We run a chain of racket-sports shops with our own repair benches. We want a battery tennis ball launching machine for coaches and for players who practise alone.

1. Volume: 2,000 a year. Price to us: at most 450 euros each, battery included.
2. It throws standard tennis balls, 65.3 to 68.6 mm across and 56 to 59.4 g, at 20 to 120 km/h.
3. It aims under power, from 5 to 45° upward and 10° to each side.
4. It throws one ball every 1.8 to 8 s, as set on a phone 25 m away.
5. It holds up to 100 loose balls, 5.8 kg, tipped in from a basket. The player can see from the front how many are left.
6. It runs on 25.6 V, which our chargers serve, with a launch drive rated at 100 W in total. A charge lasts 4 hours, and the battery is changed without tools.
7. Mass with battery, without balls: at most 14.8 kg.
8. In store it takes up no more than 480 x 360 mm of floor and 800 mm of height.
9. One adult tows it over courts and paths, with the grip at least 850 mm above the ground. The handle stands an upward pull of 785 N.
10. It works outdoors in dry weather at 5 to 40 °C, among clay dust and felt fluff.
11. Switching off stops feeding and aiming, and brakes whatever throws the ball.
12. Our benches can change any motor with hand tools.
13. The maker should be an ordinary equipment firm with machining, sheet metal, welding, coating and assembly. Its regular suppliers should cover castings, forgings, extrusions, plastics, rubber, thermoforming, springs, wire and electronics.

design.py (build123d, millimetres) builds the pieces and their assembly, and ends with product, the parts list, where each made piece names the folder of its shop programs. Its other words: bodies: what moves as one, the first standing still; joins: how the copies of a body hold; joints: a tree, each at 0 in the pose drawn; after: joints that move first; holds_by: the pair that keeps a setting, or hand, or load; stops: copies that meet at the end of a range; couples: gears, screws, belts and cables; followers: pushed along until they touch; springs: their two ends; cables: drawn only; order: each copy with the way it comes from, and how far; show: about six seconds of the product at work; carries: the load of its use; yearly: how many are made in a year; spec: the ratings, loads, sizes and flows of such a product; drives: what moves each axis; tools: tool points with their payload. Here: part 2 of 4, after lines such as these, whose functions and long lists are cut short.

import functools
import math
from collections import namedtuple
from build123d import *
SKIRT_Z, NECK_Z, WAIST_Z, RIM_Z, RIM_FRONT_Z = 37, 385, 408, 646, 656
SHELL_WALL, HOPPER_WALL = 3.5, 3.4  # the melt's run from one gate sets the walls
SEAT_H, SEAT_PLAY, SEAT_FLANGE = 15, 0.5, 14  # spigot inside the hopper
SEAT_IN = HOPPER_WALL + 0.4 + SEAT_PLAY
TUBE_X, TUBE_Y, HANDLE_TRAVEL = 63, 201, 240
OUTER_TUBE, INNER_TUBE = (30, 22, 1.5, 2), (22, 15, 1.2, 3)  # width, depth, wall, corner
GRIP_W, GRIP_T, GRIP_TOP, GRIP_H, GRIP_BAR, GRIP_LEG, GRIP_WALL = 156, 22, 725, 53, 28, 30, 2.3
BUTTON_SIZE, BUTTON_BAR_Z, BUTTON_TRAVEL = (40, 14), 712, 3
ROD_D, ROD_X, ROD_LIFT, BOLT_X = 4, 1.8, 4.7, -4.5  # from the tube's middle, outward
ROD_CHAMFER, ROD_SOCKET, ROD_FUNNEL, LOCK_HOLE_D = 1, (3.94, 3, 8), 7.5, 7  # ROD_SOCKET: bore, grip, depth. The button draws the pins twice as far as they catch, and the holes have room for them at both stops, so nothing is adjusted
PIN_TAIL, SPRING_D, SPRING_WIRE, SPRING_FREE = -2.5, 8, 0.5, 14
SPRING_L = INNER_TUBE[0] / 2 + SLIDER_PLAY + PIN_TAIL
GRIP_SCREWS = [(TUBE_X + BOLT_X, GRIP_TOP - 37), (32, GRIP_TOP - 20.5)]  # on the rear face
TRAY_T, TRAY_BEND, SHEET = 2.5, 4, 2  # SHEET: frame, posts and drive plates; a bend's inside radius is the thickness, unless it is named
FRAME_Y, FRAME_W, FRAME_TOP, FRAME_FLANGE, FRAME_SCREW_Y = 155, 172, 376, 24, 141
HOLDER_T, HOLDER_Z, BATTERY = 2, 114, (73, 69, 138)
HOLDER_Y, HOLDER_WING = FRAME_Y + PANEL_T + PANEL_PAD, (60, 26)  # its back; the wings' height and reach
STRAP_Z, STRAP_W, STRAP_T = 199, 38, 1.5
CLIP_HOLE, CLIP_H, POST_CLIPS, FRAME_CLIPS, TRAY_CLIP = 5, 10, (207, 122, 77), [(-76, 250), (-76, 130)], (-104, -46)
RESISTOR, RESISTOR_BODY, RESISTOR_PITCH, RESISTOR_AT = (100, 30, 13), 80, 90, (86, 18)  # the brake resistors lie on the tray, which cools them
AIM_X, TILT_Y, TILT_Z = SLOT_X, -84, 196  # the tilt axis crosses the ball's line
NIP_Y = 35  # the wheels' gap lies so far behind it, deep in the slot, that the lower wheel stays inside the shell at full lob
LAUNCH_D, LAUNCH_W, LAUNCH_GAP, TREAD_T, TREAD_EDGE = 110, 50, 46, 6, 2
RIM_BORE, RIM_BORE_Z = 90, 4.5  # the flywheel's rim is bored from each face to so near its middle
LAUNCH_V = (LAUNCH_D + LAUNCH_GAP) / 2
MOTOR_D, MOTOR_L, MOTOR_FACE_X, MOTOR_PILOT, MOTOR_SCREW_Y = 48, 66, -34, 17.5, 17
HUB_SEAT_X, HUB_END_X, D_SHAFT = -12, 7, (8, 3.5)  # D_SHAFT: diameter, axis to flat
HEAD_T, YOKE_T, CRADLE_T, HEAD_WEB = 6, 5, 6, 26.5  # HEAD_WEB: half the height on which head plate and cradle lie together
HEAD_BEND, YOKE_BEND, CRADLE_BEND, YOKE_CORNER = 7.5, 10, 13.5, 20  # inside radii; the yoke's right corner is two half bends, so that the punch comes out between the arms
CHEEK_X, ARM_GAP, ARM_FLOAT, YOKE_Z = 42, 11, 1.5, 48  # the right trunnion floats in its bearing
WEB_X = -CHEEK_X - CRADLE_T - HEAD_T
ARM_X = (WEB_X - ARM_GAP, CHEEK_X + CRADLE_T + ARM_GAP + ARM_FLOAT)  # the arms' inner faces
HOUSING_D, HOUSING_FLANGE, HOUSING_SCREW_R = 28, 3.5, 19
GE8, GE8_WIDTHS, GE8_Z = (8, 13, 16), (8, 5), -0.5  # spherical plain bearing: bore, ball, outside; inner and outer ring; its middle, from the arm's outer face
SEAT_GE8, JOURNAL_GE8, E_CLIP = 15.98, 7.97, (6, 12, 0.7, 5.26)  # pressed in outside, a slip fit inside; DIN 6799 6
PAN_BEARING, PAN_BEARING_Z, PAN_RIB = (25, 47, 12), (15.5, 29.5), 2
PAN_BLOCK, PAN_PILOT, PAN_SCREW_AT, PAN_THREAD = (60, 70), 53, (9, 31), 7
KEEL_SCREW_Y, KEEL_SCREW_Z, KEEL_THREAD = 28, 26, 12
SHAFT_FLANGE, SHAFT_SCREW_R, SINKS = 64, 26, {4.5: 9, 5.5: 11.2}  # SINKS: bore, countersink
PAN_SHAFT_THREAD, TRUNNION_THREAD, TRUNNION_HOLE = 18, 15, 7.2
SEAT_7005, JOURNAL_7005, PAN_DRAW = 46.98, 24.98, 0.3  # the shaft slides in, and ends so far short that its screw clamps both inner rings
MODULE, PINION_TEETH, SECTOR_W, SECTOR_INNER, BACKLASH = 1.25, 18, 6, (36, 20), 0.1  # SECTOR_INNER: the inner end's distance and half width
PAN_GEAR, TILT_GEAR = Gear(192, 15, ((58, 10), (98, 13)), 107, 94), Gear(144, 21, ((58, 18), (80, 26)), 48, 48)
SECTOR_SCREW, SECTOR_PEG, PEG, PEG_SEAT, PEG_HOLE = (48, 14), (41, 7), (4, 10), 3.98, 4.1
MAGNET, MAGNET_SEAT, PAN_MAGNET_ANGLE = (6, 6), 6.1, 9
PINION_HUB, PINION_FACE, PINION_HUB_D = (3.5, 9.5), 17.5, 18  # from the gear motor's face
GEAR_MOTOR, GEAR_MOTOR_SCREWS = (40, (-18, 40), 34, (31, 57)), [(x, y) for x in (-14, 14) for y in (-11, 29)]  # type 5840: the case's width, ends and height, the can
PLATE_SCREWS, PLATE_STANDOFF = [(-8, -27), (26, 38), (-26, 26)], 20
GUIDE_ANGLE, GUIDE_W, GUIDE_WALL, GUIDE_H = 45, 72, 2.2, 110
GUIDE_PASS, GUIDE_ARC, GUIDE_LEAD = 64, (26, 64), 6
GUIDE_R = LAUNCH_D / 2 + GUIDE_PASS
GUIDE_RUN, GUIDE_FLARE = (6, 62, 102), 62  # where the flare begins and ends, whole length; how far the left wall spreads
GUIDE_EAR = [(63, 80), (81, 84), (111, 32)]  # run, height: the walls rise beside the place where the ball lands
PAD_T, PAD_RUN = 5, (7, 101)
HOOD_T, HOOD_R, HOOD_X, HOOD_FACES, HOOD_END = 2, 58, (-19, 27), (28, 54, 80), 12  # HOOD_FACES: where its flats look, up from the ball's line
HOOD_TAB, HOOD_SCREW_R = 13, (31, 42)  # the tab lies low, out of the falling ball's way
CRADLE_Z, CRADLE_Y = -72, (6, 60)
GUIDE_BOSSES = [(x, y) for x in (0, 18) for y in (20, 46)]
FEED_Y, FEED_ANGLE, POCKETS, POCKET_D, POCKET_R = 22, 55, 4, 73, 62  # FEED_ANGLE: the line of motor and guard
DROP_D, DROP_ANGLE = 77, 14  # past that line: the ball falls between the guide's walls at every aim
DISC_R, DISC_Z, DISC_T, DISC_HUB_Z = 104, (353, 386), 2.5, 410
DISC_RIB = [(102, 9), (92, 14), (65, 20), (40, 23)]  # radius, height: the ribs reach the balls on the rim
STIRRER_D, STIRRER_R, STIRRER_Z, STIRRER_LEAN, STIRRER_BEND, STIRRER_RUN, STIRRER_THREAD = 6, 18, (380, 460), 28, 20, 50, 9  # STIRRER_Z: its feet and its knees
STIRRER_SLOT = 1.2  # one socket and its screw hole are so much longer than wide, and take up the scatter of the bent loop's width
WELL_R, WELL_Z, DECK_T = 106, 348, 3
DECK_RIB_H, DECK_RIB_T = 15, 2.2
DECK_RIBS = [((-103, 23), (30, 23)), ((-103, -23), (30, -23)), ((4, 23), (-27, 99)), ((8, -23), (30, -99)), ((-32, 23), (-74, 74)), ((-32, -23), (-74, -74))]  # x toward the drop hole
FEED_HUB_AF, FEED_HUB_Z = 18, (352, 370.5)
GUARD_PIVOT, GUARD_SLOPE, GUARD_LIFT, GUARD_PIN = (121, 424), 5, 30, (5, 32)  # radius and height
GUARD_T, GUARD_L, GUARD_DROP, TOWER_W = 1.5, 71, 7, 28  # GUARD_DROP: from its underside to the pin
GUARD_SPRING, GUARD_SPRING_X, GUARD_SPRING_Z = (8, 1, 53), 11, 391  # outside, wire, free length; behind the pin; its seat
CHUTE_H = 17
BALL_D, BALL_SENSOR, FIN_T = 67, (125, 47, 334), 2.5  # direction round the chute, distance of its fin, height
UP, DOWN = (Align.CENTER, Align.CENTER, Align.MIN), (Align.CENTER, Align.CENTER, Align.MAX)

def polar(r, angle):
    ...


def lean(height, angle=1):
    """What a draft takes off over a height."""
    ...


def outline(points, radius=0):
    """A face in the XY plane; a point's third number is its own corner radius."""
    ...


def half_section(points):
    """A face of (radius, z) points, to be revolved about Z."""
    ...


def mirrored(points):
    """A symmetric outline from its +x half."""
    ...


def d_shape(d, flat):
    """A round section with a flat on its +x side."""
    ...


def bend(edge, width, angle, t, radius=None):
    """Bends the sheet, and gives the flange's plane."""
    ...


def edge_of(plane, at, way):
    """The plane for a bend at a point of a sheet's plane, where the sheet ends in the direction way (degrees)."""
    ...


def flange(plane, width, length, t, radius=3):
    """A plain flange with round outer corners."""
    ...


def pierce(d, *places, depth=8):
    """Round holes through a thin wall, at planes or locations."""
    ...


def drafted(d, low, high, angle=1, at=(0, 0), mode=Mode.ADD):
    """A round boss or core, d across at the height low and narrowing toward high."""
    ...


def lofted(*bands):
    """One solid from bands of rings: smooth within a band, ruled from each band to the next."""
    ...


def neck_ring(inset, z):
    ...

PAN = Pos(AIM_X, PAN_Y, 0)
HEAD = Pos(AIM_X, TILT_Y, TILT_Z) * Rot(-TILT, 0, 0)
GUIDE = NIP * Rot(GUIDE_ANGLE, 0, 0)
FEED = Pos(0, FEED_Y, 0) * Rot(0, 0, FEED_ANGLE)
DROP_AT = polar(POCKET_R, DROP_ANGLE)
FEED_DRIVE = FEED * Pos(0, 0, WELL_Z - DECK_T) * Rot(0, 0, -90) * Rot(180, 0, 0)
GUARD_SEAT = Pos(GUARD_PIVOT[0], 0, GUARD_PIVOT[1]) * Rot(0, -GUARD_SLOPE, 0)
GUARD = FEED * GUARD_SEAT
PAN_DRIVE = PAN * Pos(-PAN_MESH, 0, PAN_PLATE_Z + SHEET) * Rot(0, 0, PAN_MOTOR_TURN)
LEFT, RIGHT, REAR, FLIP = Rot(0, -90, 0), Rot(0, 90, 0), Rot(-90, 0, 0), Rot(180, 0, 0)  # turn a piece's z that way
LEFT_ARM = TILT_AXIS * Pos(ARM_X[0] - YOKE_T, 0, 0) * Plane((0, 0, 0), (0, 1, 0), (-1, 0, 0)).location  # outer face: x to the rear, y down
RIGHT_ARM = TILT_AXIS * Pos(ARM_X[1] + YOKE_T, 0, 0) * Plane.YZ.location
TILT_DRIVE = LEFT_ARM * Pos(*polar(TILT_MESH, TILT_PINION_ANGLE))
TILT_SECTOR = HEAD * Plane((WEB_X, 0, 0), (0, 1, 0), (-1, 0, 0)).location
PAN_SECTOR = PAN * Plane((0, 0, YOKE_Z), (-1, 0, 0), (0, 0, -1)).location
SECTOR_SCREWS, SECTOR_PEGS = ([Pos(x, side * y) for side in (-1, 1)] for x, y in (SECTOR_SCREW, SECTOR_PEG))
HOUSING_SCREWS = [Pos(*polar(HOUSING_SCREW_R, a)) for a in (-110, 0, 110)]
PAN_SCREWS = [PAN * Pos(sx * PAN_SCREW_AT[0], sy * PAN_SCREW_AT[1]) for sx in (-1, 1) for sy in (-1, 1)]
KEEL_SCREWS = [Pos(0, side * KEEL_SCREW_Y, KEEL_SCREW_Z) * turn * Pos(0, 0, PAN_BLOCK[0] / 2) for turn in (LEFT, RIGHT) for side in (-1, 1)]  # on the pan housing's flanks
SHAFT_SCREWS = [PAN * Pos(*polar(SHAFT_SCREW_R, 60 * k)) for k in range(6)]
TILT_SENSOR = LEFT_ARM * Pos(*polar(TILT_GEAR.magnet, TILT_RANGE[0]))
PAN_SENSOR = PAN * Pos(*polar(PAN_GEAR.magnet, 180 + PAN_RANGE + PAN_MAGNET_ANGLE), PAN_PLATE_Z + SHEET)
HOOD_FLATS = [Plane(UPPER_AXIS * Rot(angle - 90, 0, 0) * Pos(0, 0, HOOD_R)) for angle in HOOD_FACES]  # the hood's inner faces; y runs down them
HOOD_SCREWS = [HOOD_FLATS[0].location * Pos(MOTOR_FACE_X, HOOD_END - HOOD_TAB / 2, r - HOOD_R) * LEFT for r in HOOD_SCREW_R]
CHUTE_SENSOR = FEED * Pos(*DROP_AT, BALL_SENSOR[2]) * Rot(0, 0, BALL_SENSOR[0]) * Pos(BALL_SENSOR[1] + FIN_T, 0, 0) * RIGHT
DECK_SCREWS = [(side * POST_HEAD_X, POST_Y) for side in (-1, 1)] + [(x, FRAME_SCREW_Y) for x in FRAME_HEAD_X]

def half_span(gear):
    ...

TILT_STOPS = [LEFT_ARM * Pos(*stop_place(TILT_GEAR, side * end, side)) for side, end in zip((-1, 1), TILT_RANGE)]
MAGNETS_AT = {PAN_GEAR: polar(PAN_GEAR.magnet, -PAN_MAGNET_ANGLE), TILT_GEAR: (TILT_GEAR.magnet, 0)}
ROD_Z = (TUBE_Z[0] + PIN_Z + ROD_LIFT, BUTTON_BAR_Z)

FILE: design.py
def lock_pin_section():
    """From the tip: nose and collar, the neck with its cone, the tail."""
    tip, collar, r = OUTER_TUBE[0] / 2, OUTER_TUBE[0] / 2 - OUTER_TUBE[2], 4.98
    return [(2.7, tip), (3, tip - 0.3), (3, collar), (r, collar)], [(r, 9.5), (1.5, 9.5), (1.5, r - 1), (r, 0.5)], [(r, PIN_TAIL + 0.3), (r - 0.3, PIN_TAIL)]


def make_lock_pin():
    """The push rod's chamfer bears on its cone and draws it out of the outer tube."""
    nose, neck, tail = lock_pin_section()
    with BuildPart() as pin:
        revolve(half_section([(0, nose[0][1]), *nose, *neck, *tail, (0, PIN_TAIL)]), Axis.Z)
    return pin.part


def make_push_rod():
    with BuildPart() as rod:
        Cylinder(ROD_D / 2, ROD_Z[1] - ROD_Z[0], align=UP)
        chamfer(rod.edges().filter_by(GeomType.CIRCLE), ROD_CHAMFER)
    return rod.part


def make_spring():
    with BuildPart() as spring:
        Cylinder(SPRING_D / 2, SPRING_L, align=UP)
        Cylinder(SPRING_D / 2 - SPRING_WIRE, SPRING_L, align=UP, mode=Mode.SUBTRACT)
    return spring.part


def grip_outline(inset):
    x, low, bar = GRIP_W / 2, GRIP_TOP - GRIP_H, GRIP_TOP - GRIP_BAR
    return outline(mirrored([(x - inset, GRIP_TOP - inset, 20 - inset), (x - inset, low + inset, 5.5 - inset), (x - GRIP_LEG + inset, low + inset, 5.5 - inset), (x - GRIP_LEG + inset, bar + inset, 8 + inset)]))


def grip_body(depth):
    """A half's outer body, or the room that lies depth under its skin."""
    with BuildPart(mode=Mode.PRIVATE) as body:
        extrude(grip_outline(depth), GRIP_T / 2 - depth, taper=1)
        fillet(body.edges().group_by(Axis.Z)[-1], 4 - depth)
    return body.part


def grip_openings():
    """For the button and the tubes."""
    w = INNER_TUBE[0] / 2 + 0.05
    notch = outline(mirrored([(w + 0.15, -1), (w, INNER_TUBE[1] / 2 + 0.05, INNER_TUBE[3])]))
    with BuildPart(mode=Mode.PRIVATE) as openings:
        with BuildSketch(Plane.XZ.offset(-GRIP_TOP - 1)):
            Ellipse(BUTTON_SIZE[0] / 2 + 0.3, BUTTON_SIZE[1] / 2 + 0.3)
        extrude(amount=GRIP_WALL + 3)
        for s in (-1, 1):
            extrude(Plane.XZ.offset(GRIP_H - GRIP_TOP - 8) * Pos(s * TUBE_X, 0) * notch, 9)
    return openings.part


def grip_half(front):
    """Lies on its parting face: y is the height, z the depth. The front half has the screw bosses."""
    body, room, openings = grip_body(0), grip_body(GRIP_WALL), grip_openings()
    floor, tube = GRIP_T / 2 - GRIP_WALL, INNER_TUBE[1] / 2
    with BuildPart() as half:
        add(body)
        add(room, mode=Mode.SUBTRACT)
        add(openings, mode=Mode.SUBTRACT)
        for s in (-1, 1):
            for k, (x, y) in enumerate(GRIP_SCREWS):
                at = (s * x, y)
                if front:
                    drafted(7.1, floor + 0.5, -tube, 0.6, at)
                    drafted(2.45, -tube, 7, 0.6, at, Mode.SUBTRACT)
                else:
                    drafted(9 - 2 * k, floor + 0.5, tube, 1, at)
                    pierce(3.1, (*at, floor))
                    drafted(6.2, GRIP_T / 2, GRIP_T / 2 - 1.2, 3, at, Mode.SUBTRACT)
        with BuildSketch(Plane.XY.offset(floor + 0.5)):  # seat of the button's spring
            with Locations((0, BUTTON_BAR_Z - SPRING_L)):
                Rectangle(10, 2, align=(Align.CENTER, Align.MAX))
        extrude(amount=-floor - 0.5, taper=0.5)
    return half.part


def make_grip_front():
    return grip_half(True)


def make_grip_rear():
    return grip_half(False)


ROD_SEATS = [(s * (TUBE_X + ROD_X), 0) for s in (-1, 1)]


def make_button():
    """Its bar pushes both rods down. The sockets' light press holds them for assembly; in use each is caught between its socket's floor and its lock pin."""
    bar, top, reach, (bore, grip, depth) = BUTTON_BAR_Z, GRIP_TOP + 1, TUBE_X + ROD_X, ROD_SOCKET
    with BuildPart() as button:
        with BuildSketch(Plane.XY.offset(bar)):
            RectangleRounded(2 * reach + 9, 14.4, 3)
        extrude(amount=2.5, taper=1)
        loft([Plane.XY.offset(z) * Face.make_rect(2 * x, t) for z, x, t in ((bar + 2, reach - 4, 2.2), (GRIP_TOP - GRIP_WALL - 0.05, 46, 1.8))])
        for inset, high, mode in ((0, top, Mode.ADD), (2, top - 2, Mode.SUBTRACT)):
            loft([Plane.XY.offset(z) * Face(Wire([Edge.make_ellipse(*(size / 2 - inset - lean(z - bar, 1.5) for size in BUTTON_SIZE))])) for z in (bar, high)], mode=mode)
        with BuildSketch(Plane.XY.offset(top - 1.5)):  # web over the spring, with a peg for it
            Rectangle(2.4, 11)
        extrude(amount=bar - top + 1.5, taper=0.6)
        drafted(2.2, bar + 0.5, bar - 4)
        for at in ROD_SEATS:
            drafted(8.4, bar, bar - depth, 1, at)
            pierce(bore, (*at, bar - grip), depth=2 * grip)
            drafted(bore + 2 * lean(depth - grip, 8), bar - depth, bar - grip, 8, at, Mode.SUBTRACT)
    return button.part


# ================================================================ aiming
def pan_housing_section():
    """The pilot, the upper bore, the lower bore; each from its end face inward."""
    low, high = PAN_BEARING_Z
    top, c, pilot, seat, rib = high + PAN_BEARING[2], 0.5, PAN_PILOT / 2, SEAT_7005 / 2, 20.5
    return ([(pilot - c, top), (pilot, top - c), (pilot, SKIRT_Z)],
            [(seat + c, top), (seat, top - c), (seat, high), (rib, high), (rib, high - PAN_RIB)], [(seat + c, low), (seat, low + c), (seat, high - PAN_RIB), (rib, high - PAN_RIB)])


def make_pan_housing():
    """A block that is bolted between the keels."""
    pilot, upper_bore, lower_bore = pan_housing_section()
    low, top = PAN_BEARING_Z[0], pilot[0][1]
    with BuildPart() as housing:
        with Locations((0, 0, low)):
            Box(*PAN_BLOCK, SKIRT_Z - low, align=UP)
        revolve(half_section([(0, top), *pilot, (0, SKIRT_Z)]), Axis.Z)
        revolve(half_section([(0, top), *upper_bore[:-1], *lower_bore[::-1], (0, low)]), Axis.Z, mode=Mode.SUBTRACT)
        for places, d, depth in (([PAN.inverse() * p * Pos(0, 0, SKIRT_Z) for p in PAN_SCREWS], 4, PAN_THREAD), (KEEL_SCREWS, 6, KEEL_THREAD)):
            with Locations(*places):
                add(Solid.revolve(half_section([*tapped_hole(d, 0, -1, depth), (0, 0)]), 360, Axis.Z), mode=Mode.SUBTRACT)
    return housing.part


def tapped_hole(d, face, way, depth):
    """The section of a blind hole from the axis to its mouth; the drill goes four pitches past the thread."""
    pitch = {4: 0.7, 5: 0.8, 6: 1, 8: 1.25}[d]
    core, floor = (d - pitch) / 2, face + way * (depth + 4 * pitch)
    return [(0, floor), (core, floor), (core, face + way * depth), (d / 2, face + way * depth), (d / 2, face)]


def pan_shaft_section():
    """The bearings' side and the yoke's side, each from its end face inward."""
    low, seat, top, r, rim = PAN_BEARING_Z[0] + PAN_DRAW, PAN_BEARING_Z[1] + PAN_BEARING[2], YOKE_Z + 3, JOURNAL_7005 / 2, SHAFT_FLANGE / 2
    return [(r - 0.5, low), (r, low + 0.5), (r, seat), (16, seat), (16, seat + 1), (rim, seat + 1), (rim, YOKE_Z)], [(5.45, top), (5.95, top - 0.5), (5.95, YOKE_Z), (rim, YOKE_Z)]


def make_pan_shaft():
    journal, pilot = pan_shaft_section()
    with BuildPart() as shaft:
        revolve(half_section([*journal[:-1], *pilot[::-1], (0, pilot[0][1]), *tapped_hole(8, journal[0][1], 1, PAN_SHAFT_THREAD)]), Axis.Z)
        pierce(5, *(PAN.inverse() * p * Pos(0, 0, YOKE_Z - 2.5) for p in SHAFT_SCREWS), depth=7)
    return shaft.part


def make_yoke():
    """The feet of both arms run forward past the pan axis, as flanges of the floor."""
    t, floor = YOKE_T, Plane.XY.offset(YOKE_Z)
    left, right, left_y, right_y = AIM_X + ARM_X[0] + YOKE_BEND, AIM_X + ARM_X[1] - YOKE_CORNER, (-132, 20), (-138, -44)
    height, right_w, slant = TILT_Z - YOKE_Z - t, right_y[1] - right_y[0], (YOKE_CORNER - YOKE_BEND) * math.sqrt(2)
    with BuildPart() as yoke:
        extrude(floor * outline([(left, left_y[0]), (left + 7.5, left_y[0], 20), (AIM_X, -143, 60), (right - 10, right_y[0], 20), (right, right_y[0]),
                                 (right, right_y[1]), (AIM_X - 20, right_y[1], 36), (left + 9.5, left_y[1], 8), (left, left_y[1])]), t)
        bend(edge_of(floor, (left, sum(left_y) / 2), 180), left_y[1] - left_y[0], 90, t, YOKE_BEND)
        corner = bend(edge_of(floor, (right, sum(right_y) / 2), 0), right_w, 45, t, YOKE_BEND)
        flange(corner, right_w, slant, t, 0)
        bend(edge_of(corner, (0, slant), 90), right_w, 45, t, YOKE_BEND)
        # the left arm rises behind the lower motor and passes under the upper one; both are notched for the trunnions
        (front, rear), root = (y - TILT_Y for y in left_y), height - YOKE_BEND
        extrude(LEFT_ARM * outline([(front, root), (rear, root), (rear, 122, 10), (116, 85, 30), (116, 19, 12), (62, 1, 6), (51, -27, 8), (28, -32, 10), (-25, -27, 14), (-25, 22, 10), (0, 52, 10),
                                    (57, 55, 25), (57, 114, 25), (-10, 114, 30), (front, 128, 6)]), -t)
        extrude(LEFT_ARM * outline([(72, 86), (101, 86), (88, root - 2 * t), (72, root - 2 * t)], 7), -t, mode=Mode.SUBTRACT)
        (front, rear), root = (y - TILT_Y for y in right_y), height - YOKE_CORNER
        extrude(RIGHT_ARM * outline([(front, -root), (rear, -root), (rear, 6 - root, 8), (26, -72, 60), (26, 27, 16), (-25, 27, 14), (-25, -60, 80), (front, 6 - root, 8)]), -t)
        extrude(RIGHT_ARM * outline([(-34, 16 - root), (23, 16 - root), (14, -74), (14, -32), (-13, -32), (-13, -62)], 9), -t, mode=Mode.SUBTRACT)
        for arm in (LEFT_ARM, RIGHT_ARM):
            pierce(HOUSING_D + 0.2, arm, depth=12)
            pierce(4, *(arm * p for p in HOUSING_SCREWS), depth=12)
            with Locations(arm * Pos(-20, 0)):
                Box(40, 17, 2 * t, mode=Mode.SUBTRACT)
        pierce(PINION_HUB_D + 2, TILT_DRIVE, depth=12)
        with Locations(*(TILT_DRIVE * Pos(*p, -t) * FLIP for p in GEAR_MOTOR_SCREWS)):  # the countersinks set the tilt drive's mesh
            CounterSinkHole(4.5 / 2, SINKS[4.5] / 2, t, 90)
        pierce(4, *TILT_STOPS, depth=12)
        pierce(8, TILT_SENSOR, depth=12)
        pierce(5.3, *(PAN_SECTOR * p for p in SECTOR_SCREWS), depth=12)
        pierce(PEG_HOLE, *(PAN_SECTOR * p for p in SECTOR_PEGS), depth=12)
        pierce(12.1, PAN * Pos(0, 0, YOKE_Z), depth=12)
        with Locations(*(p * Pos(0, 0, YOKE_Z + t) for p in SHAFT_SCREWS)):  # flush, under the lower wheel
            CounterSinkHole(5.5 / 2, SINKS[5.5] / 2, t, 90)
    return yoke.part


def bearing_housing_section():
    """Outside and bore, from the nose."""
    nose, r, seat, shoulder = 1 - YOKE_T, HOUSING_D / 2, SEAT_GE8 / 2, GE8_Z + GE8_WIDTHS[1] / 2
    return [(r - 0.5, nose), (r, nose + 0.5), (r, 0), (24, 0), (24, HOUSING_FLANGE)], [(seat + 0.5, nose), (seat, nose + 0.5), (seat, shoulder), (7, shoulder), (7, HOUSING_FLANGE)]


def make_bearing_housing():
    """For a GE8 C bearing, which lines itself up on the bent arm; z = 0 is the face on the arm."""
    outside, bore = bearing_housing_section()
    with BuildPart() as housing:
        revolve(half_section([*outside, *bore[::-1]]), Axis.Z)
        pierce(4.5, *HOUSING_SCREWS, depth=10)
    return housing.part


TRUNNION_SEAT = ARM_GAP + YOKE_T + GE8_Z - GE8_WIDTHS[0] / 2
TRUNNION_GROOVE = (TRUNNION_SEAT + GE8_WIDTHS[0], E_CLIP[2] + 0.1)  # where it begins, width


def trunnion_section():
    """The bearing's side and the head's side, each from its end face inward."""
    seat, pilot, r = TRUNNION_SEAT, TRUNNION_HOLE / 2 - 0.1, JOURNAL_GE8 / 2
    return [(r - 0.5, seat + 11), (r, seat + 10.5), (r, seat), (5, seat), (5, seat - 2), (7.9, seat - 2), (7.9, 0)], [(pilot - 0.3, -2.2), (pilot, -1.9), (pilot, 0), (7.9, 0)]


def make_trunnion():
    """z = 0 is the shoulder on the head."""
    journal, pilot = trunnion_section()
    with BuildPart() as trunnion:
        revolve(half_section([*pilot[:-1], *journal[::-1], (0, journal[0][1]), *tapped_hole(5, pilot[0][1], 1, TRUNNION_THREAD)]), Axis.Z)
        with BuildSketch(Plane.XY.offset(TRUNNION_GROOVE[0])):  # for the clip that locates the head in the left bearing
            Circle(GE8[0])
            Circle(E_CLIP[0] / 2, mode=Mode.SUBTRACT)
        extrude(amount=TRUNNION_GROOVE[1], mode=Mode.SUBTRACT)
    return trunnion.part


def make_head_plate():
    """Steps out round the ball's path; the motors' pilots sit in plain holes, which fix the gap."""
    t, web, half, ys = HEAD_T, Plane.YZ.offset(WEB_X), HEAD_WEB, (-2, NIP_Y + 27)
    width, middle = ys[1] - ys[0], sum(ys) / 2
    slant = (MOTOR_FACE_X - WEB_X - (2 * HEAD_BEND + t) * (1 - math.cos(math.pi / 4))) * math.sqrt(2)
    with BuildPart() as plate:
        extrude(web * outline([(ys[0], -half), (ys[1], -half), (ys[1], half), (ys[0], half), (-13, 8, 10), (-13, -8, 10)]), t)
        for s in (-1, 1):
            ramp = bend(edge_of(web, (middle, s * half), 90 * s), width, 45, t, HEAD_BEND)
            flange(ramp, width, slant, t, 0)
            root = bend(edge_of(ramp, (0, slant), 90), width, -45, t, HEAD_BEND).origin.Z
            end = s * (LAUNCH_V + 23)
            rear = [(ys[1], LAUNCH_V - 8, 8), (81, 85, 6), (78, 100, 6)] if s > 0 else [(ys[1], end, 22)]  # the upper end carries the hood
            extrude(Plane.YZ.offset(MOTOR_FACE_X) * outline([(ys[0], root), (ys[1], root), *rear, (NIP_Y - 21, end, 18), (ys[0], root + s * 8, 10)]), t)
            face = Pos(MOTOR_FACE_X + t / 2, NIP_Y, s * LAUNCH_V) * RIGHT
            pierce(MOTOR_PILOT + 0.2, face)
            pierce(4.5, *(face * Pos(0, y) for y in (-MOTOR_SCREW_Y, MOTOR_SCREW_Y)))
        seat = HEAD.inverse() * TILT_SECTOR * Pos(0, 0, -t / 2)
        pierce(TRUNNION_HOLE, seat)
        pierce(5.3, *(seat * p for p in SECTOR_SCREWS))
        pierce(PEG_HOLE, *(seat * p for p in SECTOR_PEGS))
        pierce(4, *HOOD_SCREWS, depth=2 * t)
    return plate.part


def make_cradle():
    """Bridges the ball's path close behind the wheels. The broad left cheek and the strap bend under half the recoil; the right cheek only pulls on its trunnion."""
    t, strap, x = CRADLE_T, Plane.XY.offset(CRADLE_Z - CRADLE_T), CHEEK_X - CRADLE_BEND
    (front, rear), root = CRADLE_Y, CRADLE_Z + CRADLE_BEND
    pivot = GUIDE.inverse() * HEAD

    def cheek(*corners):
        """The corners are given on the head."""
        return outline([(front, root), (rear, root), (rear, root + 5, 8), *((*tuple((pivot * Pos(0, y, z)).position)[1:], r) for y, z, r in corners), (front, root + 5, 8)])

    left = ((80, HEAD_WEB, 30), (44, HEAD_WEB, 30), (-11, 9, 8), (-11, -9, 8), (36, -HEAD_WEB, 30), (66, -HEAD_WEB, 16))
    right = ((88, 2, 20), (-11, 11, 9), (-11, -11, 9), (60, -16, 24))
    with BuildPart() as cradle:
        extrude(strap * outline(mirrored([(x, front), (x, rear)])), t)
        for s, corners in ((-1, left), (1, right)):
            bend(edge_of(strap, (s * x, (front + rear) / 2), 90 - 90 * s), rear - front, 90, t, CRADLE_BEND)
            extrude(Plane.YZ.offset(s * (CHEEK_X + t / 2)) * cheek(*corners), t / 2, both=True)
        pierce(5.3, *(GUIDE.inverse() * TILT_SECTOR * p * Pos(0, 0, -HEAD_T - t / 2) for p in (Pos(), *SECTOR_SCREWS)))
        pierce(TRUNNION_HOLE, pivot * Pos(CHEEK_X + t / 2, 0, 0) * RIGHT)
        pierce(3.4, *((*p, CRADLE_Z - t / 2) for p in GUIDE_BOSSES))
    return cradle.part


def make_hood():
    """Keeps a falling ball off the upper wheel until the guide has it. Its tab lies on the motors' side of the head plate."""
    t, (left, right), turn = HOOD_T, HOOD_X, HOOD_FACES[1] - HOOD_FACES[0]
    run, edge = (HOOD_R - t) * math.tan(math.radians(turn / 2)), MOTOR_FACE_X + t
    lower, middle, upper = HOOD_FLATS
    with BuildPart() as hood:
        extrude(lower * outline([(edge, HOOD_END - HOOD_TAB), (left - 5, HOOD_END - HOOD_TAB, 4), (left, -run), (right, -run), (right, HOOD_END, 4), (edge, HOOD_END)]), t)
        extrude(middle * outline([(left, -run), (right, -run), (right, run), (left, run)]), t)
        extrude(upper * outline([(left, -HOOD_END, 4), (right, -HOOD_END, 4), (right, run), (left, run)]), t)
        for flat in (lower, middle):
            bend(edge_of(flat, ((left + right) / 2, -run), -90), right - left, -turn, t)
        flange(bend(edge_of(lower, (edge, HOOD_END - HOOD_TAB / 2), 180), HOOD_TAB, -90, t), HOOD_TAB, HOOD_R - t - HOOD_SCREW_R[0] + 5, t, 5)
        pierce(4.5, *HOOD_SCREWS)
    return hood.part


GUIDE_CENTRE = Rot(-GUIDE_ANGLE, 0, 0) * Pos(0, 0, LAUNCH_V)


def guide_plane(slope, run=0):
    """Square to the ball's path, on the floor where it has that slope, or run further along it; y points to the upper wheel."""
    return Plane(GUIDE_CENTRE * Rot(slope, 0, 0) * Pos(0, run, -GUIDE_R) * Rot(90, 0, 0))

def trough(grow, flare=0, sunk=0):
    """The guide's section: its room, grown by a wall; the floor is sunk for the pad."""
    rim, low = GUIDE_H + 4 - grow, GUIDE_W / 2 + grow
    high = low + lean(rim + grow, 1.3)
    return outline([(-high - flare, rim), (-low - flare, -grow - sunk, 16 + grow), (low, -grow - sunk, 16 + grow), (high, rim)])


def guide_body(grow):
    start, end = GUIDE_ARC
    runs = (0, *GUIDE_RUN[:2], GUIDE_EAR[-1][0] + 3)
    with BuildPart(mode=Mode.PRIVATE) as body:
        extrude(guide_plane(start) * trough(grow), GUIDE_LEAD, dir=guide_plane(start).z_dir)
        revolve(guide_plane(start) * trough(grow), Axis(GUIDE_CENTRE.position, (1, 0, 0)), end - start)
        loft([guide_plane(end, run) * trough(grow, flare, PAD_T * bool(run)) for run, flare in zip(runs, (0, 0, GUIDE_FLARE, GUIDE_FLARE))], ruled=True)
    return body.part


def guide_rim():
    """The side view of its upper edges, from the wheels' end to the lip: close behind the head plate, and as high as the feed motor allows, so that no ball bounces out."""
    start, end = GUIDE_ARC
    stations = ((start, -GUIDE_LEAD, -GUIDE_WALL), (start, 2 - GUIDE_LEAD, 40), (end, 44, GUIDE_H - 4), *((end, *p) for p in GUIDE_EAR), (end, GUIDE_RUN[2], -PAD_T))
    points = [(p.Y, p.Z) for slope, run, height in stations for p in [guide_plane(slope, run).from_local_coords((0, height))]]
    return [*points, (points[-1][0], points[-1][1] - GUIDE_WALL / math.cos(math.radians(end - GUIDE_ANGLE)))]


def above_guide():
    rim = guide_rim()
    return Solid.extrude(Plane.YZ.offset(-200) * outline([*rim, (300, rim[-1][1]), (300, 200), (-100, 200), (-100, rim[0][1])]), (400, 0, 0))


def make_entry_guide():
    """A scoop on the head. Its mouth stays under the chute at every aim; its floor falls 19 degrees or more until the upper wheel takes the ball."""
    body, room, above = guide_body(GUIDE_WALL), guide_body(0), above_guide()
    with BuildPart() as guide:
        add(body)
        for at in GUIDE_BOSSES:
            drafted(6.4, CRADLE_Z + 14, CRADLE_Z, 1, at)
        add(room, mode=Mode.SUBTRACT)
        add(above, mode=Mode.SUBTRACT)
        for at in GUIDE_BOSSES:
            drafted(2.35, CRADLE_Z, CRADLE_Z + 7.5, 0.7, at, Mode.SUBTRACT)
    return guide.part


PAD = GUIDE * guide_plane(GUIDE_ARC[1]).location * Pos(0, -PAD_T) * Rot(-90, 0, 0)  # on the sunken floor: y runs up it


def pad_outline():
    (start, end), half = PAD_RUN, GUIDE_W / 2 - 17
    return [(-half, start, 3), (half, start, 3), (half, end, 5), (-half - GUIDE_FLARE, end, 5), (-half - GUIDE_FLARE, GUIDE_RUN[1] + 1, 10)]


def make_pad():
    """Self-adhesive, slow-rebound urethane foam: the ball lands dead on it."""
    with BuildPart() as pad:
        extrude(outline(pad_outline()), PAD_T)
    return pad.part


def tooth(teeth, middle):
    """The edges of one involute tooth at the angle middle, from root to root; 20 degrees pressure angle."""
    pitch = MODULE * teeth / 2
    base, root, tip = pitch * math.cos(math.radians(20)), pitch - 1.25 * MODULE, pitch + MODULE

    def half(r):
        involute = lambda a: math.tan(a) - a
        return math.degrees((math.pi * MODULE / 2 - BACKLASH) / 2 / pitch + involute(math.radians(20)) - involute(math.acos(min(base / r, 1))))

    low = max(base, root)
    flanks = [[polar(r, middle + s * half(r)) for r in (low, (low + tip) / 2, tip)] for s in (-1, 1)]
    feet = [polar(root, middle + s * half(root)) for s in (-1, 1)]
    edges = [Edge.make_three_point_arc(*flanks[0]), Edge.make_line(flanks[0][2], flanks[1][2]), Edge.make_three_point_arc(*flanks[1][::-1])]
    if base > root:
        edges = [Edge.make_line(feet[0], flanks[0][0]), *edges, Edge.make_line(flanks[1][0], feet[1])]
    return edges, feet


def gear_face(teeth, count, close=()):
    """count teeth about the x axis, closed through the points close."""
    run = [tooth(teeth, (k - count // 2) * 360 / teeth) for k in range(count)]
    links = [(a[1][1], b[1][0]) for a, b in zip(run, run[1:])]
    back = [run[-1][1][1], *close, run[0][1][0]]
    return Face(Wire([e for edges, _ in run for e in edges] + [Edge.make_line(*pair) for pair in links + list(zip(back, back[1:]))]))


def sector_body(gear, teeth=True):
    """z = 0 lies on the plate, and its flanks meet the stops. Without teeth it is the blank, round at their tips."""
    half, (inner, width) = half_span(gear), SECTOR_INNER
    root, tip = (MODULE * (gear.teeth / 2 + depth) for depth in (-1.25, 1))
    flank = [(width / math.tan(math.radians(half)), width), (inner, width)] if lean(inner, half) < width - 2 else [(inner, lean(inner, half))]
    back = [*flank, *((x, -y) for x, y in reversed(flank))]
    rim = [polar(tip, a) for a in (-half, 0, half)]
    if teeth:
        face = gear_face(gear.teeth, gear.span, [polar(root, half), *back, polar(root, -half)])
    else:
        face = Face(Wire([Edge.make_three_point_arc(*rim), *Wire.make_polygon([rim[2], *back, rim[0]], close=False).edges()]))
    with BuildPart() as sector:
        extrude(face, SECTOR_W, dir=(0, 0, 1))
        extrude(outline([*gear.window, *((x, -y) for x, y in reversed(gear.window))], 6), SECTOR_W, mode=Mode.SUBTRACT)
        for d, places in ((5, SECTOR_SCREWS), (PEG_SEAT, SECTOR_PEGS), (MAGNET_SEAT, [MAGNETS_AT[gear]])):
            pierce(d, *places, depth=2 * SECTOR_W)
    return sector.part


def make_pan_sector():
    return sector_body(PAN_GEAR)


def make_sector():
    """Tilts the head."""
    return sector_body(TILT_GEAR)


PINION_SCREW_Z = -sum(PINION_HUB) / 2


def make_pinion():
    """z = 0 is the gear motor's face. Its bore has the flat of the 8 mm shaft; the set screw only keeps it on."""
    with BuildPart() as pinion:
        extrude(Plane.XY.offset(-PINION_FACE) * gear_face(PINION_TEETH, PINION_TEETH), PINION_FACE - PINION_HUB[1], dir=(0, 0, 1))
        with Locations((0, 0, -PINION_HUB[1])):
            Cylinder(PINION_HUB_D / 2, PINION_HUB[1] - PINION_HUB[0], align=UP)
        extrude(d_shape(*D_SHAFT), PINION_FACE, both=True, mode=Mode.SUBTRACT)
        with Locations(Pos(0, 0, PINION_SCREW_Z) * RIGHT):
            Cylinder(1.5, PINION_HUB_D, align=UP, mode=Mode.SUBTRACT)
    return pinion.part


def make_pan_plate():
    """Stands on three standoffs; z = 0 is the gear motor's face, and the ear takes the home sensor."""
    x, y, _ = (PAN_DRIVE.inverse() * PAN_SENSOR).position
    with BuildPart() as plate:
        extrude(outline([(20, -10), (20, 18), (34, 30), (34, 46), (20, 46), (-34, 34), (-34, 16), (-15, -34), (x - 6, y - 10), (x + 10, y - 10)], 4), -SHEET)
        pierce(4.5, *GEAR_MOTOR_SCREWS)
        pierce(12, (0, 0))
        pierce(7.1, *PLATE_SCREWS)
        pierce(8.2, (x, y))
    return plate.part


def launch_rim():
    """Where the launch wheel's hub and tread meet: a ridge holds the tread sideways."""
    r, half = LAUNCH_D / 2 - TREAD_T, LAUNCH_W / 2
    return [(r - lean(half, 1.5), -half), (r, 0), (r - lean(half, 1.5), half)]


def tread_keys(mode):
    with PolarLocations(LAUNCH_D / 2 - TREAD_T, 4):
        Box(2, 9, 4.6, mode=mode)


def launch_hub_casting():
    r, half = RIM_BORE / 2 - 1.2, LAUNCH_W / 2
    with BuildPart() as hub:
        revolve(half_section([*launch_rim(), (r + lean(half, 2), half), (r, 2, 2), (8.6, 2, 1.5), (8.2, HUB_END_X), (3.2, HUB_END_X), (2.7, 0), (3.35, HUB_SEAT_X),
                              (8, HUB_SEAT_X), (8.6, -2, 1.5), (r, -2, 2), (r + lean(half, 2), -half)]), Axis.Z)
        tread_keys(Mode.ADD)
        for k in range(4):  # a key reaches the motor's screws through these
            for face in (-2, 2):
                drafted(8.2, face, 0, 2, polar(MOTOR_SCREW_Y, 90 * k), Mode.SUBTRACT)
    return hub.part


def make_launch_hub():
    """The flywheel; its bore has the flat of the 8 mm motor shaft."""
    casting = launch_hub_casting()
    with BuildPart() as hub:
        add(casting)
        extrude(d_shape(*D_SHAFT), LAUNCH_W, both=True, mode=Mode.SUBTRACT)
        for s in (-1, 1):
            with BuildSketch(Plane.XY.offset(s * RIM_BORE_Z)):
                Circle(RIM_BORE / 2)
                Circle(RIM_BORE / 2 - 5, mode=Mode.SUBTRACT)
            extrude(amount=s * LAUNCH_W, mode=Mode.SUBTRACT)
    return hub.part


def tread_ring(stock=0):
    """With stock for turning, its crown rises to the parting."""
    r, half, edge = LAUNCH_D / 2, LAUNCH_W / 2, TREAD_EDGE
    crown = [(r + 0.1, half - edge - 0.1), (r + stock, 0), (r + 0.1, edge + 0.1 - half)] if stock else [(r, half - edge), (r, edge - half)]
    with BuildPart() as tread:
        revolve(half_section([*launch_rim(), (r - edge, half), *crown, (r - edge, -half)]), Axis.Z)
        tread_keys(Mode.SUBTRACT)
    return tread.part


def make_tread():
    """Turned in one pass on an arbor in its hub's bore; then the wheel is balanced."""
    return tread_ring()


# ================================================================ feed
DECK_TOP, DECK_INSET = NECK_Z + SEAT_H - SHELL_WALL, SEAT_IN + SHELL_WALL + 0.8


def deck_body(depth):
    """The deck's outer body, or the room above it: a dish with a lip, and the well in its middle."""
    rise = DECK_T - depth
    lip = lofted([neck_ring(DECK_INSET + depth * 0.8 + 1.5, WELL_Z - 10), neck_ring(DECK_INSET + depth * 0.8, DECK_TOP + depth)])
    dish = [(0, WELL_Z - rise), (WELL_R - 0.8 + rise, WELL_Z - rise, 1.5 + rise), (WELL_R + rise, DISC_Z[1] - rise, 5 - rise), (200, DISC_Z[1] + 11 - rise), (200, 420), (0, 420)]
    return lip & (Pos(0, FEED_Y, 0) * Solid.revolve(half_section(dish), 360, Axis.Z))


def guard_tower():
    """A hollow post that takes the guard's pin and spring; the guard lies on its front slope, and its tail stops on the rear one."""
    pin, base = GUARD_PIVOT[0], DISC_Z[1] + 0.5
    spring, height = (pin + GUARD_SPRING_X, 0), GUARD_PIVOT[1] + 12 - base
    channel = Plane.YZ * outline(mirrored([(TOWER_W / 2 + 1, -80), (TOWER_W / 2 + 1, -3), (TOWER_W / 2 - 2, 0)]))
    with BuildPart(mode=Mode.PRIVATE) as tower:
        with BuildSketch(Plane.XY.offset(base)):
            with Locations((pin - 2, 0)):
                RectangleRounded(19, TOWER_W + 0.6, 3)
        extrude(amount=height, taper=0.6)
        drafted(GUARD_SPRING[0] + 7.6, base, base + height, 0.6, spring)
        with BuildSketch(Plane.XY.offset(DISC_Z[1] + 2)):
            with Locations((pin - 2.6, 0)):
                RectangleRounded(11, TOWER_W - 6.8, 1)
        extrude(amount=height, taper=-0.6, mode=Mode.SUBTRACT)
        drafted(GUARD_SPRING[0] + 0.6, GUARD_SPRING_Z, base + height, -0.6, spring, Mode.SUBTRACT)
        for lift, short in ((0, 0), (GUARD_LIFT / 2, 0.4), (GUARD_LIFT, 0)):
            extrude(GUARD_SEAT * Rot(0, lift, 0) * Pos(0, 0, GUARD_DROP - short) * channel, 80, both=True, mode=Mode.INTERSECT)
    return FEED * tower.part


def deck_underside():
    """The chute under the drop hole, the fin for the ball sensor's two nuts, and the ribs that carry the feed motor."""
    at, floor = DROP_AT, WELL_Z - DECK_T
    toward = Pos(*at) * Rot(0, 0, BALL_SENSOR[0])
    with BuildPart(mode=Mode.PRIVATE) as underside:
        for start, end in DECK_RIBS:
            run = Vector(end) - Vector(start)
            place = Plane(((start[0] + end[0]) / 2, (start[1] + end[1]) / 2, floor + 1), run)
            extrude(place * Face.make_rect(run.length, DECK_RIB_T), -DECK_RIB_H - 1, taper=0.7)
        drafted(DROP_D + 6, floor + 1, floor - CHUTE_H, 0.9, at)
        loft([toward * Pos(BALL_SENSOR[1] + FIN_T / 2, 0, z) * Face.make_rect(FIN_T + draft, 18 + draft) for z, draft in ((floor + 1, 0.24), (floor - 19, -0.16))])
        drafted(DROP_D + 1, floor - CHUTE_H, floor + 1, 0.8, at, Mode.SUBTRACT)
    return FEED * underside.part


def deck_moulding():
    body, room, tower, underside = deck_body(0), deck_body(DECK_T), guard_tower(), deck_underside()
    with BuildPart() as deck:
        add(body)
        for at in DECK_SCREWS:
            drafted(16.4, DECK_TOP - 6, FRAME_TOP, 1, at)
        add(room, mode=Mode.SUBTRACT)
        for at in DECK_SCREWS:
            drafted(11.6, DECK_TOP, FRAME_TOP + DECK_T, 1, at, Mode.SUBTRACT)
            pierce(5.5, (*at, FRAME_TOP))
        add([tower, underside])
        floor = FEED * Pos(0, 0, WELL_Z)
        pierce(DROP_D, floor * Pos(*DROP_AT), depth=2 * DECK_T + 0.2)
        pierce(14, floor)
        pierce(4.5, *(FEED_DRIVE * Pos(*p) for p in GEAR_MOTOR_SCREWS))
    return deck.part


GUARD_PIN_SEAT = GUARD_PIN[0] - 0.08  # a press fit


def make_deck():
    moulding = deck_moulding()
    with BuildPart() as deck:
        add(moulding)
        pierce(GUARD_PIN_SEAT, GUARD * REAR, depth=TOWER_W + 4)
        pierce(8.5, CHUTE_SENSOR, depth=28)
    return deck.part


STIRRER_TURN = 180 / POCKETS
STIRRER_FEET = [polar(STIRRER_R, STIRRER_TURN + a) for a in (0, 180)]


def disc_rib():
    top, (tip, _), (_, high) = DISC_Z[1], DISC_RIB[0], DISC_RIB[-1]
    with BuildPart(mode=Mode.PRIVATE) as rib:
        extrude(Plane.XZ * outline([(12, top), (tip + 0.5, top), *((r, top + h, 3) for r, h in DISC_RIB), (12, top + high)]), 2, both=True)
        extrude(Plane.YZ * outline(mirrored([(1.6, top), (1.1, top + high + 1)])), DISC_R, mode=Mode.INTERSECT)
    return rib.part


def make_disc():
    low, top = DISC_Z
    hub_r, rib = 13.6, disc_rib()
    round_foot, slot_foot = STIRRER_FEET
    with BuildPart() as disc:
        revolve(half_section([(0, top), (DISC_R - 1, top), (DISC_R, top - 1), (DISC_R, top - DISC_T), (0, top - DISC_T)]), Axis.Z)
        for k in range(POCKETS):
            at = polar(POCKET_R, 360 * k / POCKETS)
            drafted(POCKET_D + 6, top - DISC_T, low, 1, at)
            with Locations(at):
                add(Solid.revolve(half_section([(0, low), (POCKET_D / 2, low), (POCKET_D / 2 + 0.55, top - 1.5), (POCKET_D / 2 + 2, top), (0, top)]), 360, Axis.Z), mode=Mode.SUBTRACT)
            with Locations(Rot(0, 0, 360 * (k + 0.5) / POCKETS)):  # a rib between two pockets stirs the balls
                add(rib)
        for end in (DISC_HUB_Z, STIRRER_Z[0] - 3):
            drafted(STIRRER_D + 6, top - DISC_T, end, 1, round_foot)
            with BuildSketch(Plane((*slot_foot, top - DISC_T))):
                SlotCenterToCenter(STIRRER_SLOT, STIRRER_D + 6, rotation=STIRRER_TURN)
            extrude(amount=end - (top - DISC_T), taper=1)
        revolve(half_section([(0, FEED_HUB_Z[0] + 1), (hub_r - 0.5, FEED_HUB_Z[0] + 1), (hub_r, top - DISC_T), (hub_r, top), (hub_r - 0.3, DISC_HUB_Z), (0, DISC_HUB_Z)]), Axis.Z)
        drafted(21.8, DISC_HUB_Z, FEED_HUB_Z[1] + DISC_T, 0.7, mode=Mode.SUBTRACT)
        with BuildSketch(Plane.XY.offset(FEED_HUB_Z[1])):
            RegularPolygon(FEED_HUB_AF / 2 + 0.03, 6, major_radius=False)
        extrude(amount=-20, taper=-0.5, mode=Mode.SUBTRACT)
        drafted(STIRRER_D + 0.05, STIRRER_Z[0], DISC_HUB_Z, -0.55, round_foot, Mode.SUBTRACT)  # the round socket locates the stirrer
        pierce(4.3, (0, 0, FEED_HUB_Z[1]), (*round_foot, STIRRER_Z[0]))
        slot_floor = Plane((*slot_foot, STIRRER_Z[0]))
        with BuildSketch(slot_floor):  # the slot's flanks keep it from turning
            SlotCenterToCenter(STIRRER_SLOT, STIRRER_D + 0.05, rotation=STIRRER_TURN)
        extrude(amount=DISC_HUB_Z - STIRRER_Z[0], taper=-0.55, mode=Mode.SUBTRACT)
        with BuildSketch(slot_floor):
            SlotCenterToCenter(STIRRER_SLOT, 4.3, rotation=STIRRER_TURN)
        extrude(amount=-4, mode=Mode.SUBTRACT)
    return disc.part


def make_disc_hub():
    """Its bore has the flat of the gear motor's 8 mm shaft."""
    with BuildPart() as hub:
        with BuildSketch():
            RegularPolygon(FEED_HUB_AF / 2, 6, major_radius=False)
            add(d_shape(*D_SHAFT), mode=Mode.SUBTRACT)
        extrude(amount=FEED_HUB_Z[1] - FEED_HUB_Z[0])
    return hub.part


def make_stirrer():
    """A leaning loop that turns with the disc and breaks the arches of the pile; a driver reaches the disc's screw between its legs."""
    foot, knee = (Plane((STIRRER_R, 0, z)) for z in STIRRER_Z)
    knee_axis = Axis((0, STIRRER_BEND, STIRRER_Z[1]), (-1, 0, 0))
    slant = Plane(Pos(knee_axis.position) * Rot(-STIRRER_LEAN, 0, 0) * Pos(0, -STIRRER_BEND, 0))
    wire = Face(Wire.make_circle(STIRRER_D / 2))
    with BuildPart() as stirrer:
        extrude(foot * wire, STIRRER_Z[1] - STIRRER_Z[0])
        revolve(knee * wire, knee_axis, STIRRER_LEAN)
        extrude(slant * Pos(STIRRER_R, 0) * wire, STIRRER_RUN)
        with Locations(foot):
            Cylinder(2, STIRRER_THREAD, align=UP, mode=Mode.SUBTRACT)
            Cylinder(1.65, STIRRER_THREAD + 3, align=UP, mode=Mode.SUBTRACT)
        mirror(about=Plane.YZ)
        crown = slant.offset(STIRRER_RUN)
        revolve(crown * Pos(-STIRRER_R, 0) * wire, Axis(crown.origin, crown.y_dir), 180)
    return stirrer.part


def make_guard():
    """Keeps the other balls off the pocket over the drop hole, and lifts against its spring over a ball that is half in. The pin is the origin."""
    t, top = GUARD_T, Plane.XY.offset(GUARD_DROP)
    half, front, rear, root, tail = TOWER_W / 2 + 0.3 - t, 8 - GUARD_L, 7, GUARD_DROP - t, GUARD_SPRING_X + 7
    side = outline([(front, root), (front, 0, 2), (-16, 0, 4), (-8, -7, 4), (rear, -7, 6), (rear, root)])
    with BuildPart() as guard:
        extrude(top * outline([(x, y, *r) for y, x, *r in mirrored([(half - 5, -GUARD_L, 5), (half, front), (half, rear), (6, tail, 4)])]), t)
        for s in (-1, 1):
            bend(edge_of(top, ((front + rear) / 2, s * half), 90 * s), rear - front, -90, t)
            extrude(Plane.XZ.offset(s * (half + 1.5 * t)) * side, t / 2, both=True)
        pierce(GUARD_PIN[0] + 0.2, REAR, depth=2 * TOWER_W)
    return guard.part


GUARD_SPRING_AT = FEED * Pos(GUARD_PIVOT[0] + GUARD_SPRING_X, 0, GUARD_SPRING_Z)
GUARD_SPRING_L = GUARD_PIVOT[1] - GUARD_SPRING_Z + GUARD_DROP / math.cos(math.radians(GUARD_SLOPE)) + lean(GUARD_SPRING_X - GUARD_SPRING[0] / 2, GUARD_SLOPE)


def make_guard_spring():
    outside, wire, _ = GUARD_SPRING
    return make_ring(outside - 2 * wire, outside, GUARD_SPRING_L)


# ================================================================ bought pieces
def make_screw(kind, d, length):
    """ISO7380 (button), ISO4762 (cap), ISO7045 or TAPPING (pan), ISO4026 (set)."""
    head_d, head_h = {"ISO7380": (1.9 * d if d < 6 else 1.75 * d, 0.55 * d), "ISO4762": (1.5 * d + 1, d), "ISO7045": ({3: 5.6, 4: 8}.get(d), 0.78 * d),
                      "TAPPING": (1.9 * d, 0.83 * d), "ISO4026": (0, 0)}[kind]
    crown = {"ISO7380": [(head_d / 2, 0.15 * head_h), (head_d * 0.42, 0.55 * head_h), (head_d * 0.22, head_h)], "ISO4762": [(head_d / 2, head_h, 0.3)]}.get(kind, [(head_d / 2, 0.45 * head_h), (head_d * 0.3, head_h)])
    tip = [(0.1 * d, -length), (d / 2, 0.8 * d - length)] if kind == "TAPPING" else [(0.38 * d, -length), (d / 2, 0.12 * d - length)]
    with BuildPart() as screw:
        revolve(half_section([(0, -length), *tip, (d / 2, 0), *([(head_d / 2, 0), *crown] if head_d else []), (0, head_h)]), Axis.Z)
        with BuildSketch(Plane.XY.offset(head_h)):
            if kind in ("ISO7045", "TAPPING"):
                Rectangle(d, 0.25 * d)
                Rectangle(0.25 * d, d)
            else:
                RegularPolygon({"ISO7380": 0.31, "ISO4762": 0.38, "ISO4026": 0.25}[kind] * d, 6, major_radius=False)
        extrude(amount=-0.35 * d, mode=Mode.SUBTRACT)
    return screw.part


def make_countersunk_screw(d, length):
    """ISO10642; z = 0 is the top of its head."""
    head = 2.24 * d / 2
    with BuildPart() as screw:
        revolve(half_section([(0, -length), (0.38 * d, -length), (d / 2, 0.12 * d - length), (d / 2, d / 2 - head), (head, 0), (0, 0)]), Axis.Z)
        with BuildSketch():
            RegularPolygon(0.31 * d, 6, major_radius=False)
        extrude(amount=-0.35 * d, mode=Mode.SUBTRACT)
    return screw.part


def make_ring(bore, outside, height):
    """A washer, spacer, standoff or bearing ring."""
    with BuildPart() as ring_:
        Cylinder(outside / 2, height, align=UP)
        if bore:
            Cylinder(bore / 2, height, align=UP, mode=Mode.SUBTRACT)
    return ring_.part


def make_ball_ring(outer):
    """A ring of the spherical plain bearing."""
    bore, ball, outside = GE8
    with BuildPart() as ring_:
        Cylinder(outside / 2, GE8_WIDTHS[outer])
        Sphere(ball / 2 + 0.03 * outer, mode=Mode.SUBTRACT if outer else Mode.INTERSECT)
        Cylinder(bore / 2, ball, mode=Mode.SUBTRACT)
    return ring_.part


def make_e_clip():
    groove, outside, t, mouth = E_CLIP
    with BuildPart() as clip:
        with BuildSketch():
            Circle(outside / 2)
            Circle(groove / 2, mode=Mode.SUBTRACT)
            Rectangle(outside, mouth, align=(Align.MIN, Align.CENTER), mode=Mode.SUBTRACT)
        extrude(amount=t)
    return clip.part


def make_clinch_nut(d):
    body, shank, height = {4: (7.9, 5.4, 2), 5: (8.7, 6.4, 2), 6: (11, 8.7, 4)}[d]
    with BuildPart() as nut:
        revolve(half_section([(d / 2, -0.9), (shank / 2, -0.9), (shank / 2, 0), (body / 2, 0), (body / 2, height), (d / 2, height)]), Axis.Z)
    return nut.part


def make_clinch_stud(d, length):
    """Its head is pressed flush into the sheet's far face, z = 0."""
    with BuildPart() as stud:
        revolve(half_section([(0, 0), (d / 2, 0), (d / 2, length - 0.12 * d), (0.38 * d, length), (0, length)]), Axis.Z)
    return stud.part


def make_thin_nut(d, flats):
    with BuildPart() as nut:
        with BuildSketch():
            RegularPolygon(flats / 2, 6, major_radius=False)
            Circle(d / 2, mode=Mode.SUBTRACT)
        extrude(amount=d / 2)
    return nut.part


def make_launch_motor():
    """z = 0 is its face; the Hall sensor sits in the end cap."""
    r = MOTOR_D / 2
    with BuildPart() as motor:
        revolve(half_section([(5.05, 3), (MOTOR_PILOT / 2, 3), (MOTOR_PILOT / 2, 0), (r, 0, 1.5), (r, 12 - MOTOR_L), (r - 1.5, 12 - MOTOR_L), (r - 1.5, 4 - MOTOR_L, 2), (14, 4 - MOTOR_L), (14, -MOTOR_L, 1.5),
                              (0, -MOTOR_L), (0, 4 - MOTOR_L), (5.05, 4 - MOTOR_L), (5.05, 13 - MOTOR_L), (16.5, 13 - MOTOR_L), (16.5, -10), (5.05, -10)]), Axis.Z)
        with Locations((0, -MOTOR_SCREW_Y), (0, MOTOR_SCREW_Y)):
            Cylinder(2, 7, align=DOWN, mode=Mode.SUBTRACT)
    return motor.part


def flatted_shaft(profile, seat, end):
    """A round body whose 8 mm end has a flat and an M4 hole."""
    with BuildPart() as shaft:
        revolve(half_section(profile), Axis.Z)
        extrude(Plane.XY.offset(seat) * d_shape(*D_SHAFT), end - seat)
        with Locations((0, 0, end)):
            Cylinder(2, 12, align=DOWN if end > seat else UP, mode=Mode.SUBTRACT)
    return shaft.part


def make_launch_rotor():
    seat = HUB_SEAT_X - MOTOR_FACE_X
    return flatted_shaft([(0, 4.2 - MOTOR_L), (5, 4.2 - MOTOR_L), (5, 13.2 - MOTOR_L), (16, 13.2 - MOTOR_L), (16, -10.2), (5, -10.2), (5, seat), (0, seat)], seat, HUB_END_X - MOTOR_FACE_X - 0.5)


def worm_gear_motor():
    """z = 0 is its face, the shaft points to -z, the motor to +y."""
    width, ends, height, can = GEAR_MOTOR
    with BuildPart() as case:
        with BuildSketch(Plane.XY.offset(2)):
            with Locations((0, sum(ends) / 2)):
                RectangleRounded(width, ends[1] - ends[0], 4)
        extrude(amount=height - 2)
        with Locations(*GEAR_MOTOR_SCREWS):
            Cylinder(4.5, 2, align=UP)
            Cylinder(2, 8, align=UP, mode=Mode.SUBTRACT)
        with Locations(Pos(0, ends[1], height / 2 + 1) * REAR):
            Cylinder(can[0] / 2, can[1], align=UP)
        Cylinder(5.55, height - 2, align=UP, mode=Mode.SUBTRACT)
        with Locations((0, 0, height / 2 + 1)):
            Cylinder(14.5, 6.3, mode=Mode.SUBTRACT)
    return case.part


def worm_wheel(seat):
    """The section of a gear motor's output, from the seat on its shaft."""
    middle, end = GEAR_MOTOR[2] / 2 + 1, GEAR_MOTOR[2] - 2.2
    return [(0, seat), (5.5, seat), (5.5, middle - 3), (14, middle - 3), (14, middle + 3), (5.5, middle + 3), (5.5, end), (0, end)]


def make_aim_motor():
    return worm_gear_motor()


def make_aim_shaft():
    seat = -PINION_HUB[0]
    with BuildPart() as shaft:
        revolve(half_section(worm_wheel(seat)), Axis.Z)
        extrude(Plane.XY.offset(seat) * d_shape(*D_SHAFT), 0.5 - PINION_FACE - seat)
    return shaft.part


def make_feed_motor():
    return worm_gear_motor()


def make_feed_shaft():
    seat, end = (WELL_Z - DECK_T - z for z in FEED_HUB_Z)
    return flatted_shaft(worm_wheel(seat), seat, end + 0.5)


def make_brake_resistor():
    """Wire-wound in an aluminium case, with a thermal switch inside; its four leads leave toward +y."""
    length, width, height = RESISTOR
    with BuildPart() as resistor:
        Box(RESISTOR_BODY, width, height, align=UP)
        chamfer(resistor.edges().filter_by(Axis.X).group_by(Axis.Z)[-1], 2)
        Box(length, width, 2, align=UP)
        pierce(4.5, *((s * RESISTOR_PITCH / 2, 0) for s in (-1, 1)))
    return resistor.part


SENSOR_L = 26


def make_sensor():
    """An M8 x 1 barrel; z = 0 is its sensing face."""
    with BuildPart() as sensor:
        Cylinder(4, SENSOR_L - 4, align=UP)
        Cylinder(3, SENSOR_L, align=UP)
    return sensor.part


def make_switch():
    with BuildPart() as switch:
        Box(21, 15, 2, align=UP)
        Box(19, 12.7, 11, align=DOWN)
        with Locations((-3.5, 0, -11), (3.5, 0, -11)):
            Box(0.8, 4.8, 6.1, align=DOWN)
        extrude(Plane.XZ * outline([(-8.3, 2), (8.3, 2), (8.3, 5.1), (0, 3.4), (-8.3, 3)]), 5, both=True)
    return switch.part


def make_fuse_holder():
    with BuildPart() as holder:
        revolve(half_section([(0, 9), (5.5, 9, 1), (6, 2.5), (7.5, 2.5), (7.5, 0), (6, 0), (6, -11), (5, -11), (5, -22), (1.5, -22), (1.5, -27), (0, -27)]), Axis.Z)
    return holder.part


def make_socket():
    """XT60E: its flange lies behind the panel, on z = 0."""
    with BuildPart() as socket:
        with BuildSketch():
            SlotOverall(34, 16)
        extrude(amount=-4)
        with Locations((0, 0, -8)):
            Box(18, 11, 12, align=UP)
        extrude(Plane.XY.offset(-3) * plug_section(3.98), 8, mode=Mode.SUBTRACT)
        with Locations((-3.6, 0, -8), (3.6, 0, -8)):
            Cylinder(2, 4, align=DOWN)
        pierce(3, (-12.5, 0), (12.5, 0), depth=10)
    return socket.part


def plug_section(half=4):
    """Its bevelled end keys the XT60 plug."""
    return outline([(-7.5, -half), (5, -half), (7.5, -1.5), (7.5, 1.5), (5, half), (-7.5, half)])


def make_cable_clip():
    """z = 0 lies on the sheet; the cables run along x, and the two barbed legs spring out behind the hole."""
    leg, barb = CLIP_HOLE / 2 - 0.1, -TRAY_T - 0.05
    with BuildPart() as clip:
        revolve(half_section([(0, 2.5), (4.5, 2.5), (4.5, 0), (leg, 0), (leg, barb), (leg + 0.5, barb), (leg - 0.8, barb - 3), (0, barb - 3)]), Axis.Z)
        Box(2 * CLIP_HOLE, 2.2, 6, align=DOWN, mode=Mode.SUBTRACT)
        with BuildSketch(Plane.YZ):
            with Locations((0, CLIP_H)):
                Circle(CLIP_H - 2)
                Circle(CLIP_H - 3.4, mode=Mode.SUBTRACT)
        extrude(amount=3, both=True)
    return clip.part


def make_plug():
    with BuildPart() as plug:
        extrude(Plane.XY.offset(-3) * plug_section(), 7)
        with BuildSketch(Plane.XY.offset(4)):
            RectangleRounded(17, 10, 2)
        extrude(amount=14, taper=4)
    return plug.part


def make_battery():
    """Eight 32700 iron phosphate cells; two rails keep it off the holder's screws."""
    w, d, h = BATTERY
    with BuildPart() as battery:
        with Locations((0, 2.6, 0)):
            Box(w, d - 2.6, h, align=(Align.CENTER, Align.MIN, Align.MIN))
        fillet(battery.edges(), 4)
        with Locations((-24, 0, 5), (24, 0, 5)):
            Box(6, 3, h - 10, align=(Align.CENTER, Align.MIN, Align.MIN))
        with Locations((0, d - 14, h)):
            Cone(5.5, 4, 6, align=UP)
    return battery.part


def make_strap():
    """Round the holder's back and wings and the battery; its overlap is left out."""
    wing, rear = BATTERY[0] / 2 + 0.3 + HOLDER_T, HOLDER_Y + HOLDER_T + BATTERY[1]
    inside = outline(mirrored([(wing, HOLDER_Y, 2 * HOLDER_T), (wing, HOLDER_Y + 2 * HOLDER_T + HOLDER_WING[1] + 1, 5), (BATTERY[0] / 2 - 0.1, rear, 4)]))
    with BuildPart() as strap:
        with BuildSketch():
            add(inside)
            offset(amount=STRAP_T)
            add(inside, mode=Mode.SUBTRACT)
        extrude(amount=STRAP_W / 2, both=True)
    return strap.part


def make_ball():
    """Its seam is a groove of four half circles."""
    reach = (BALL_D / 2 + 1.4) / math.sqrt(2)
    seam = [Solid.revolve(Pos(reach, reach) * Face(Wire.make_circle(2)), 180, Axis((0, 0, 0), (0, -1, 0))).moved(Rot(0, 0, 90 * k) * Rot(180 * (k % 2), 0, 0)) for k in range(4)]
    with BuildPart() as ball:
        Sphere(BALL_D / 2)
        add(seam, mode=Mode.SUBTRACT)
    return ball.part
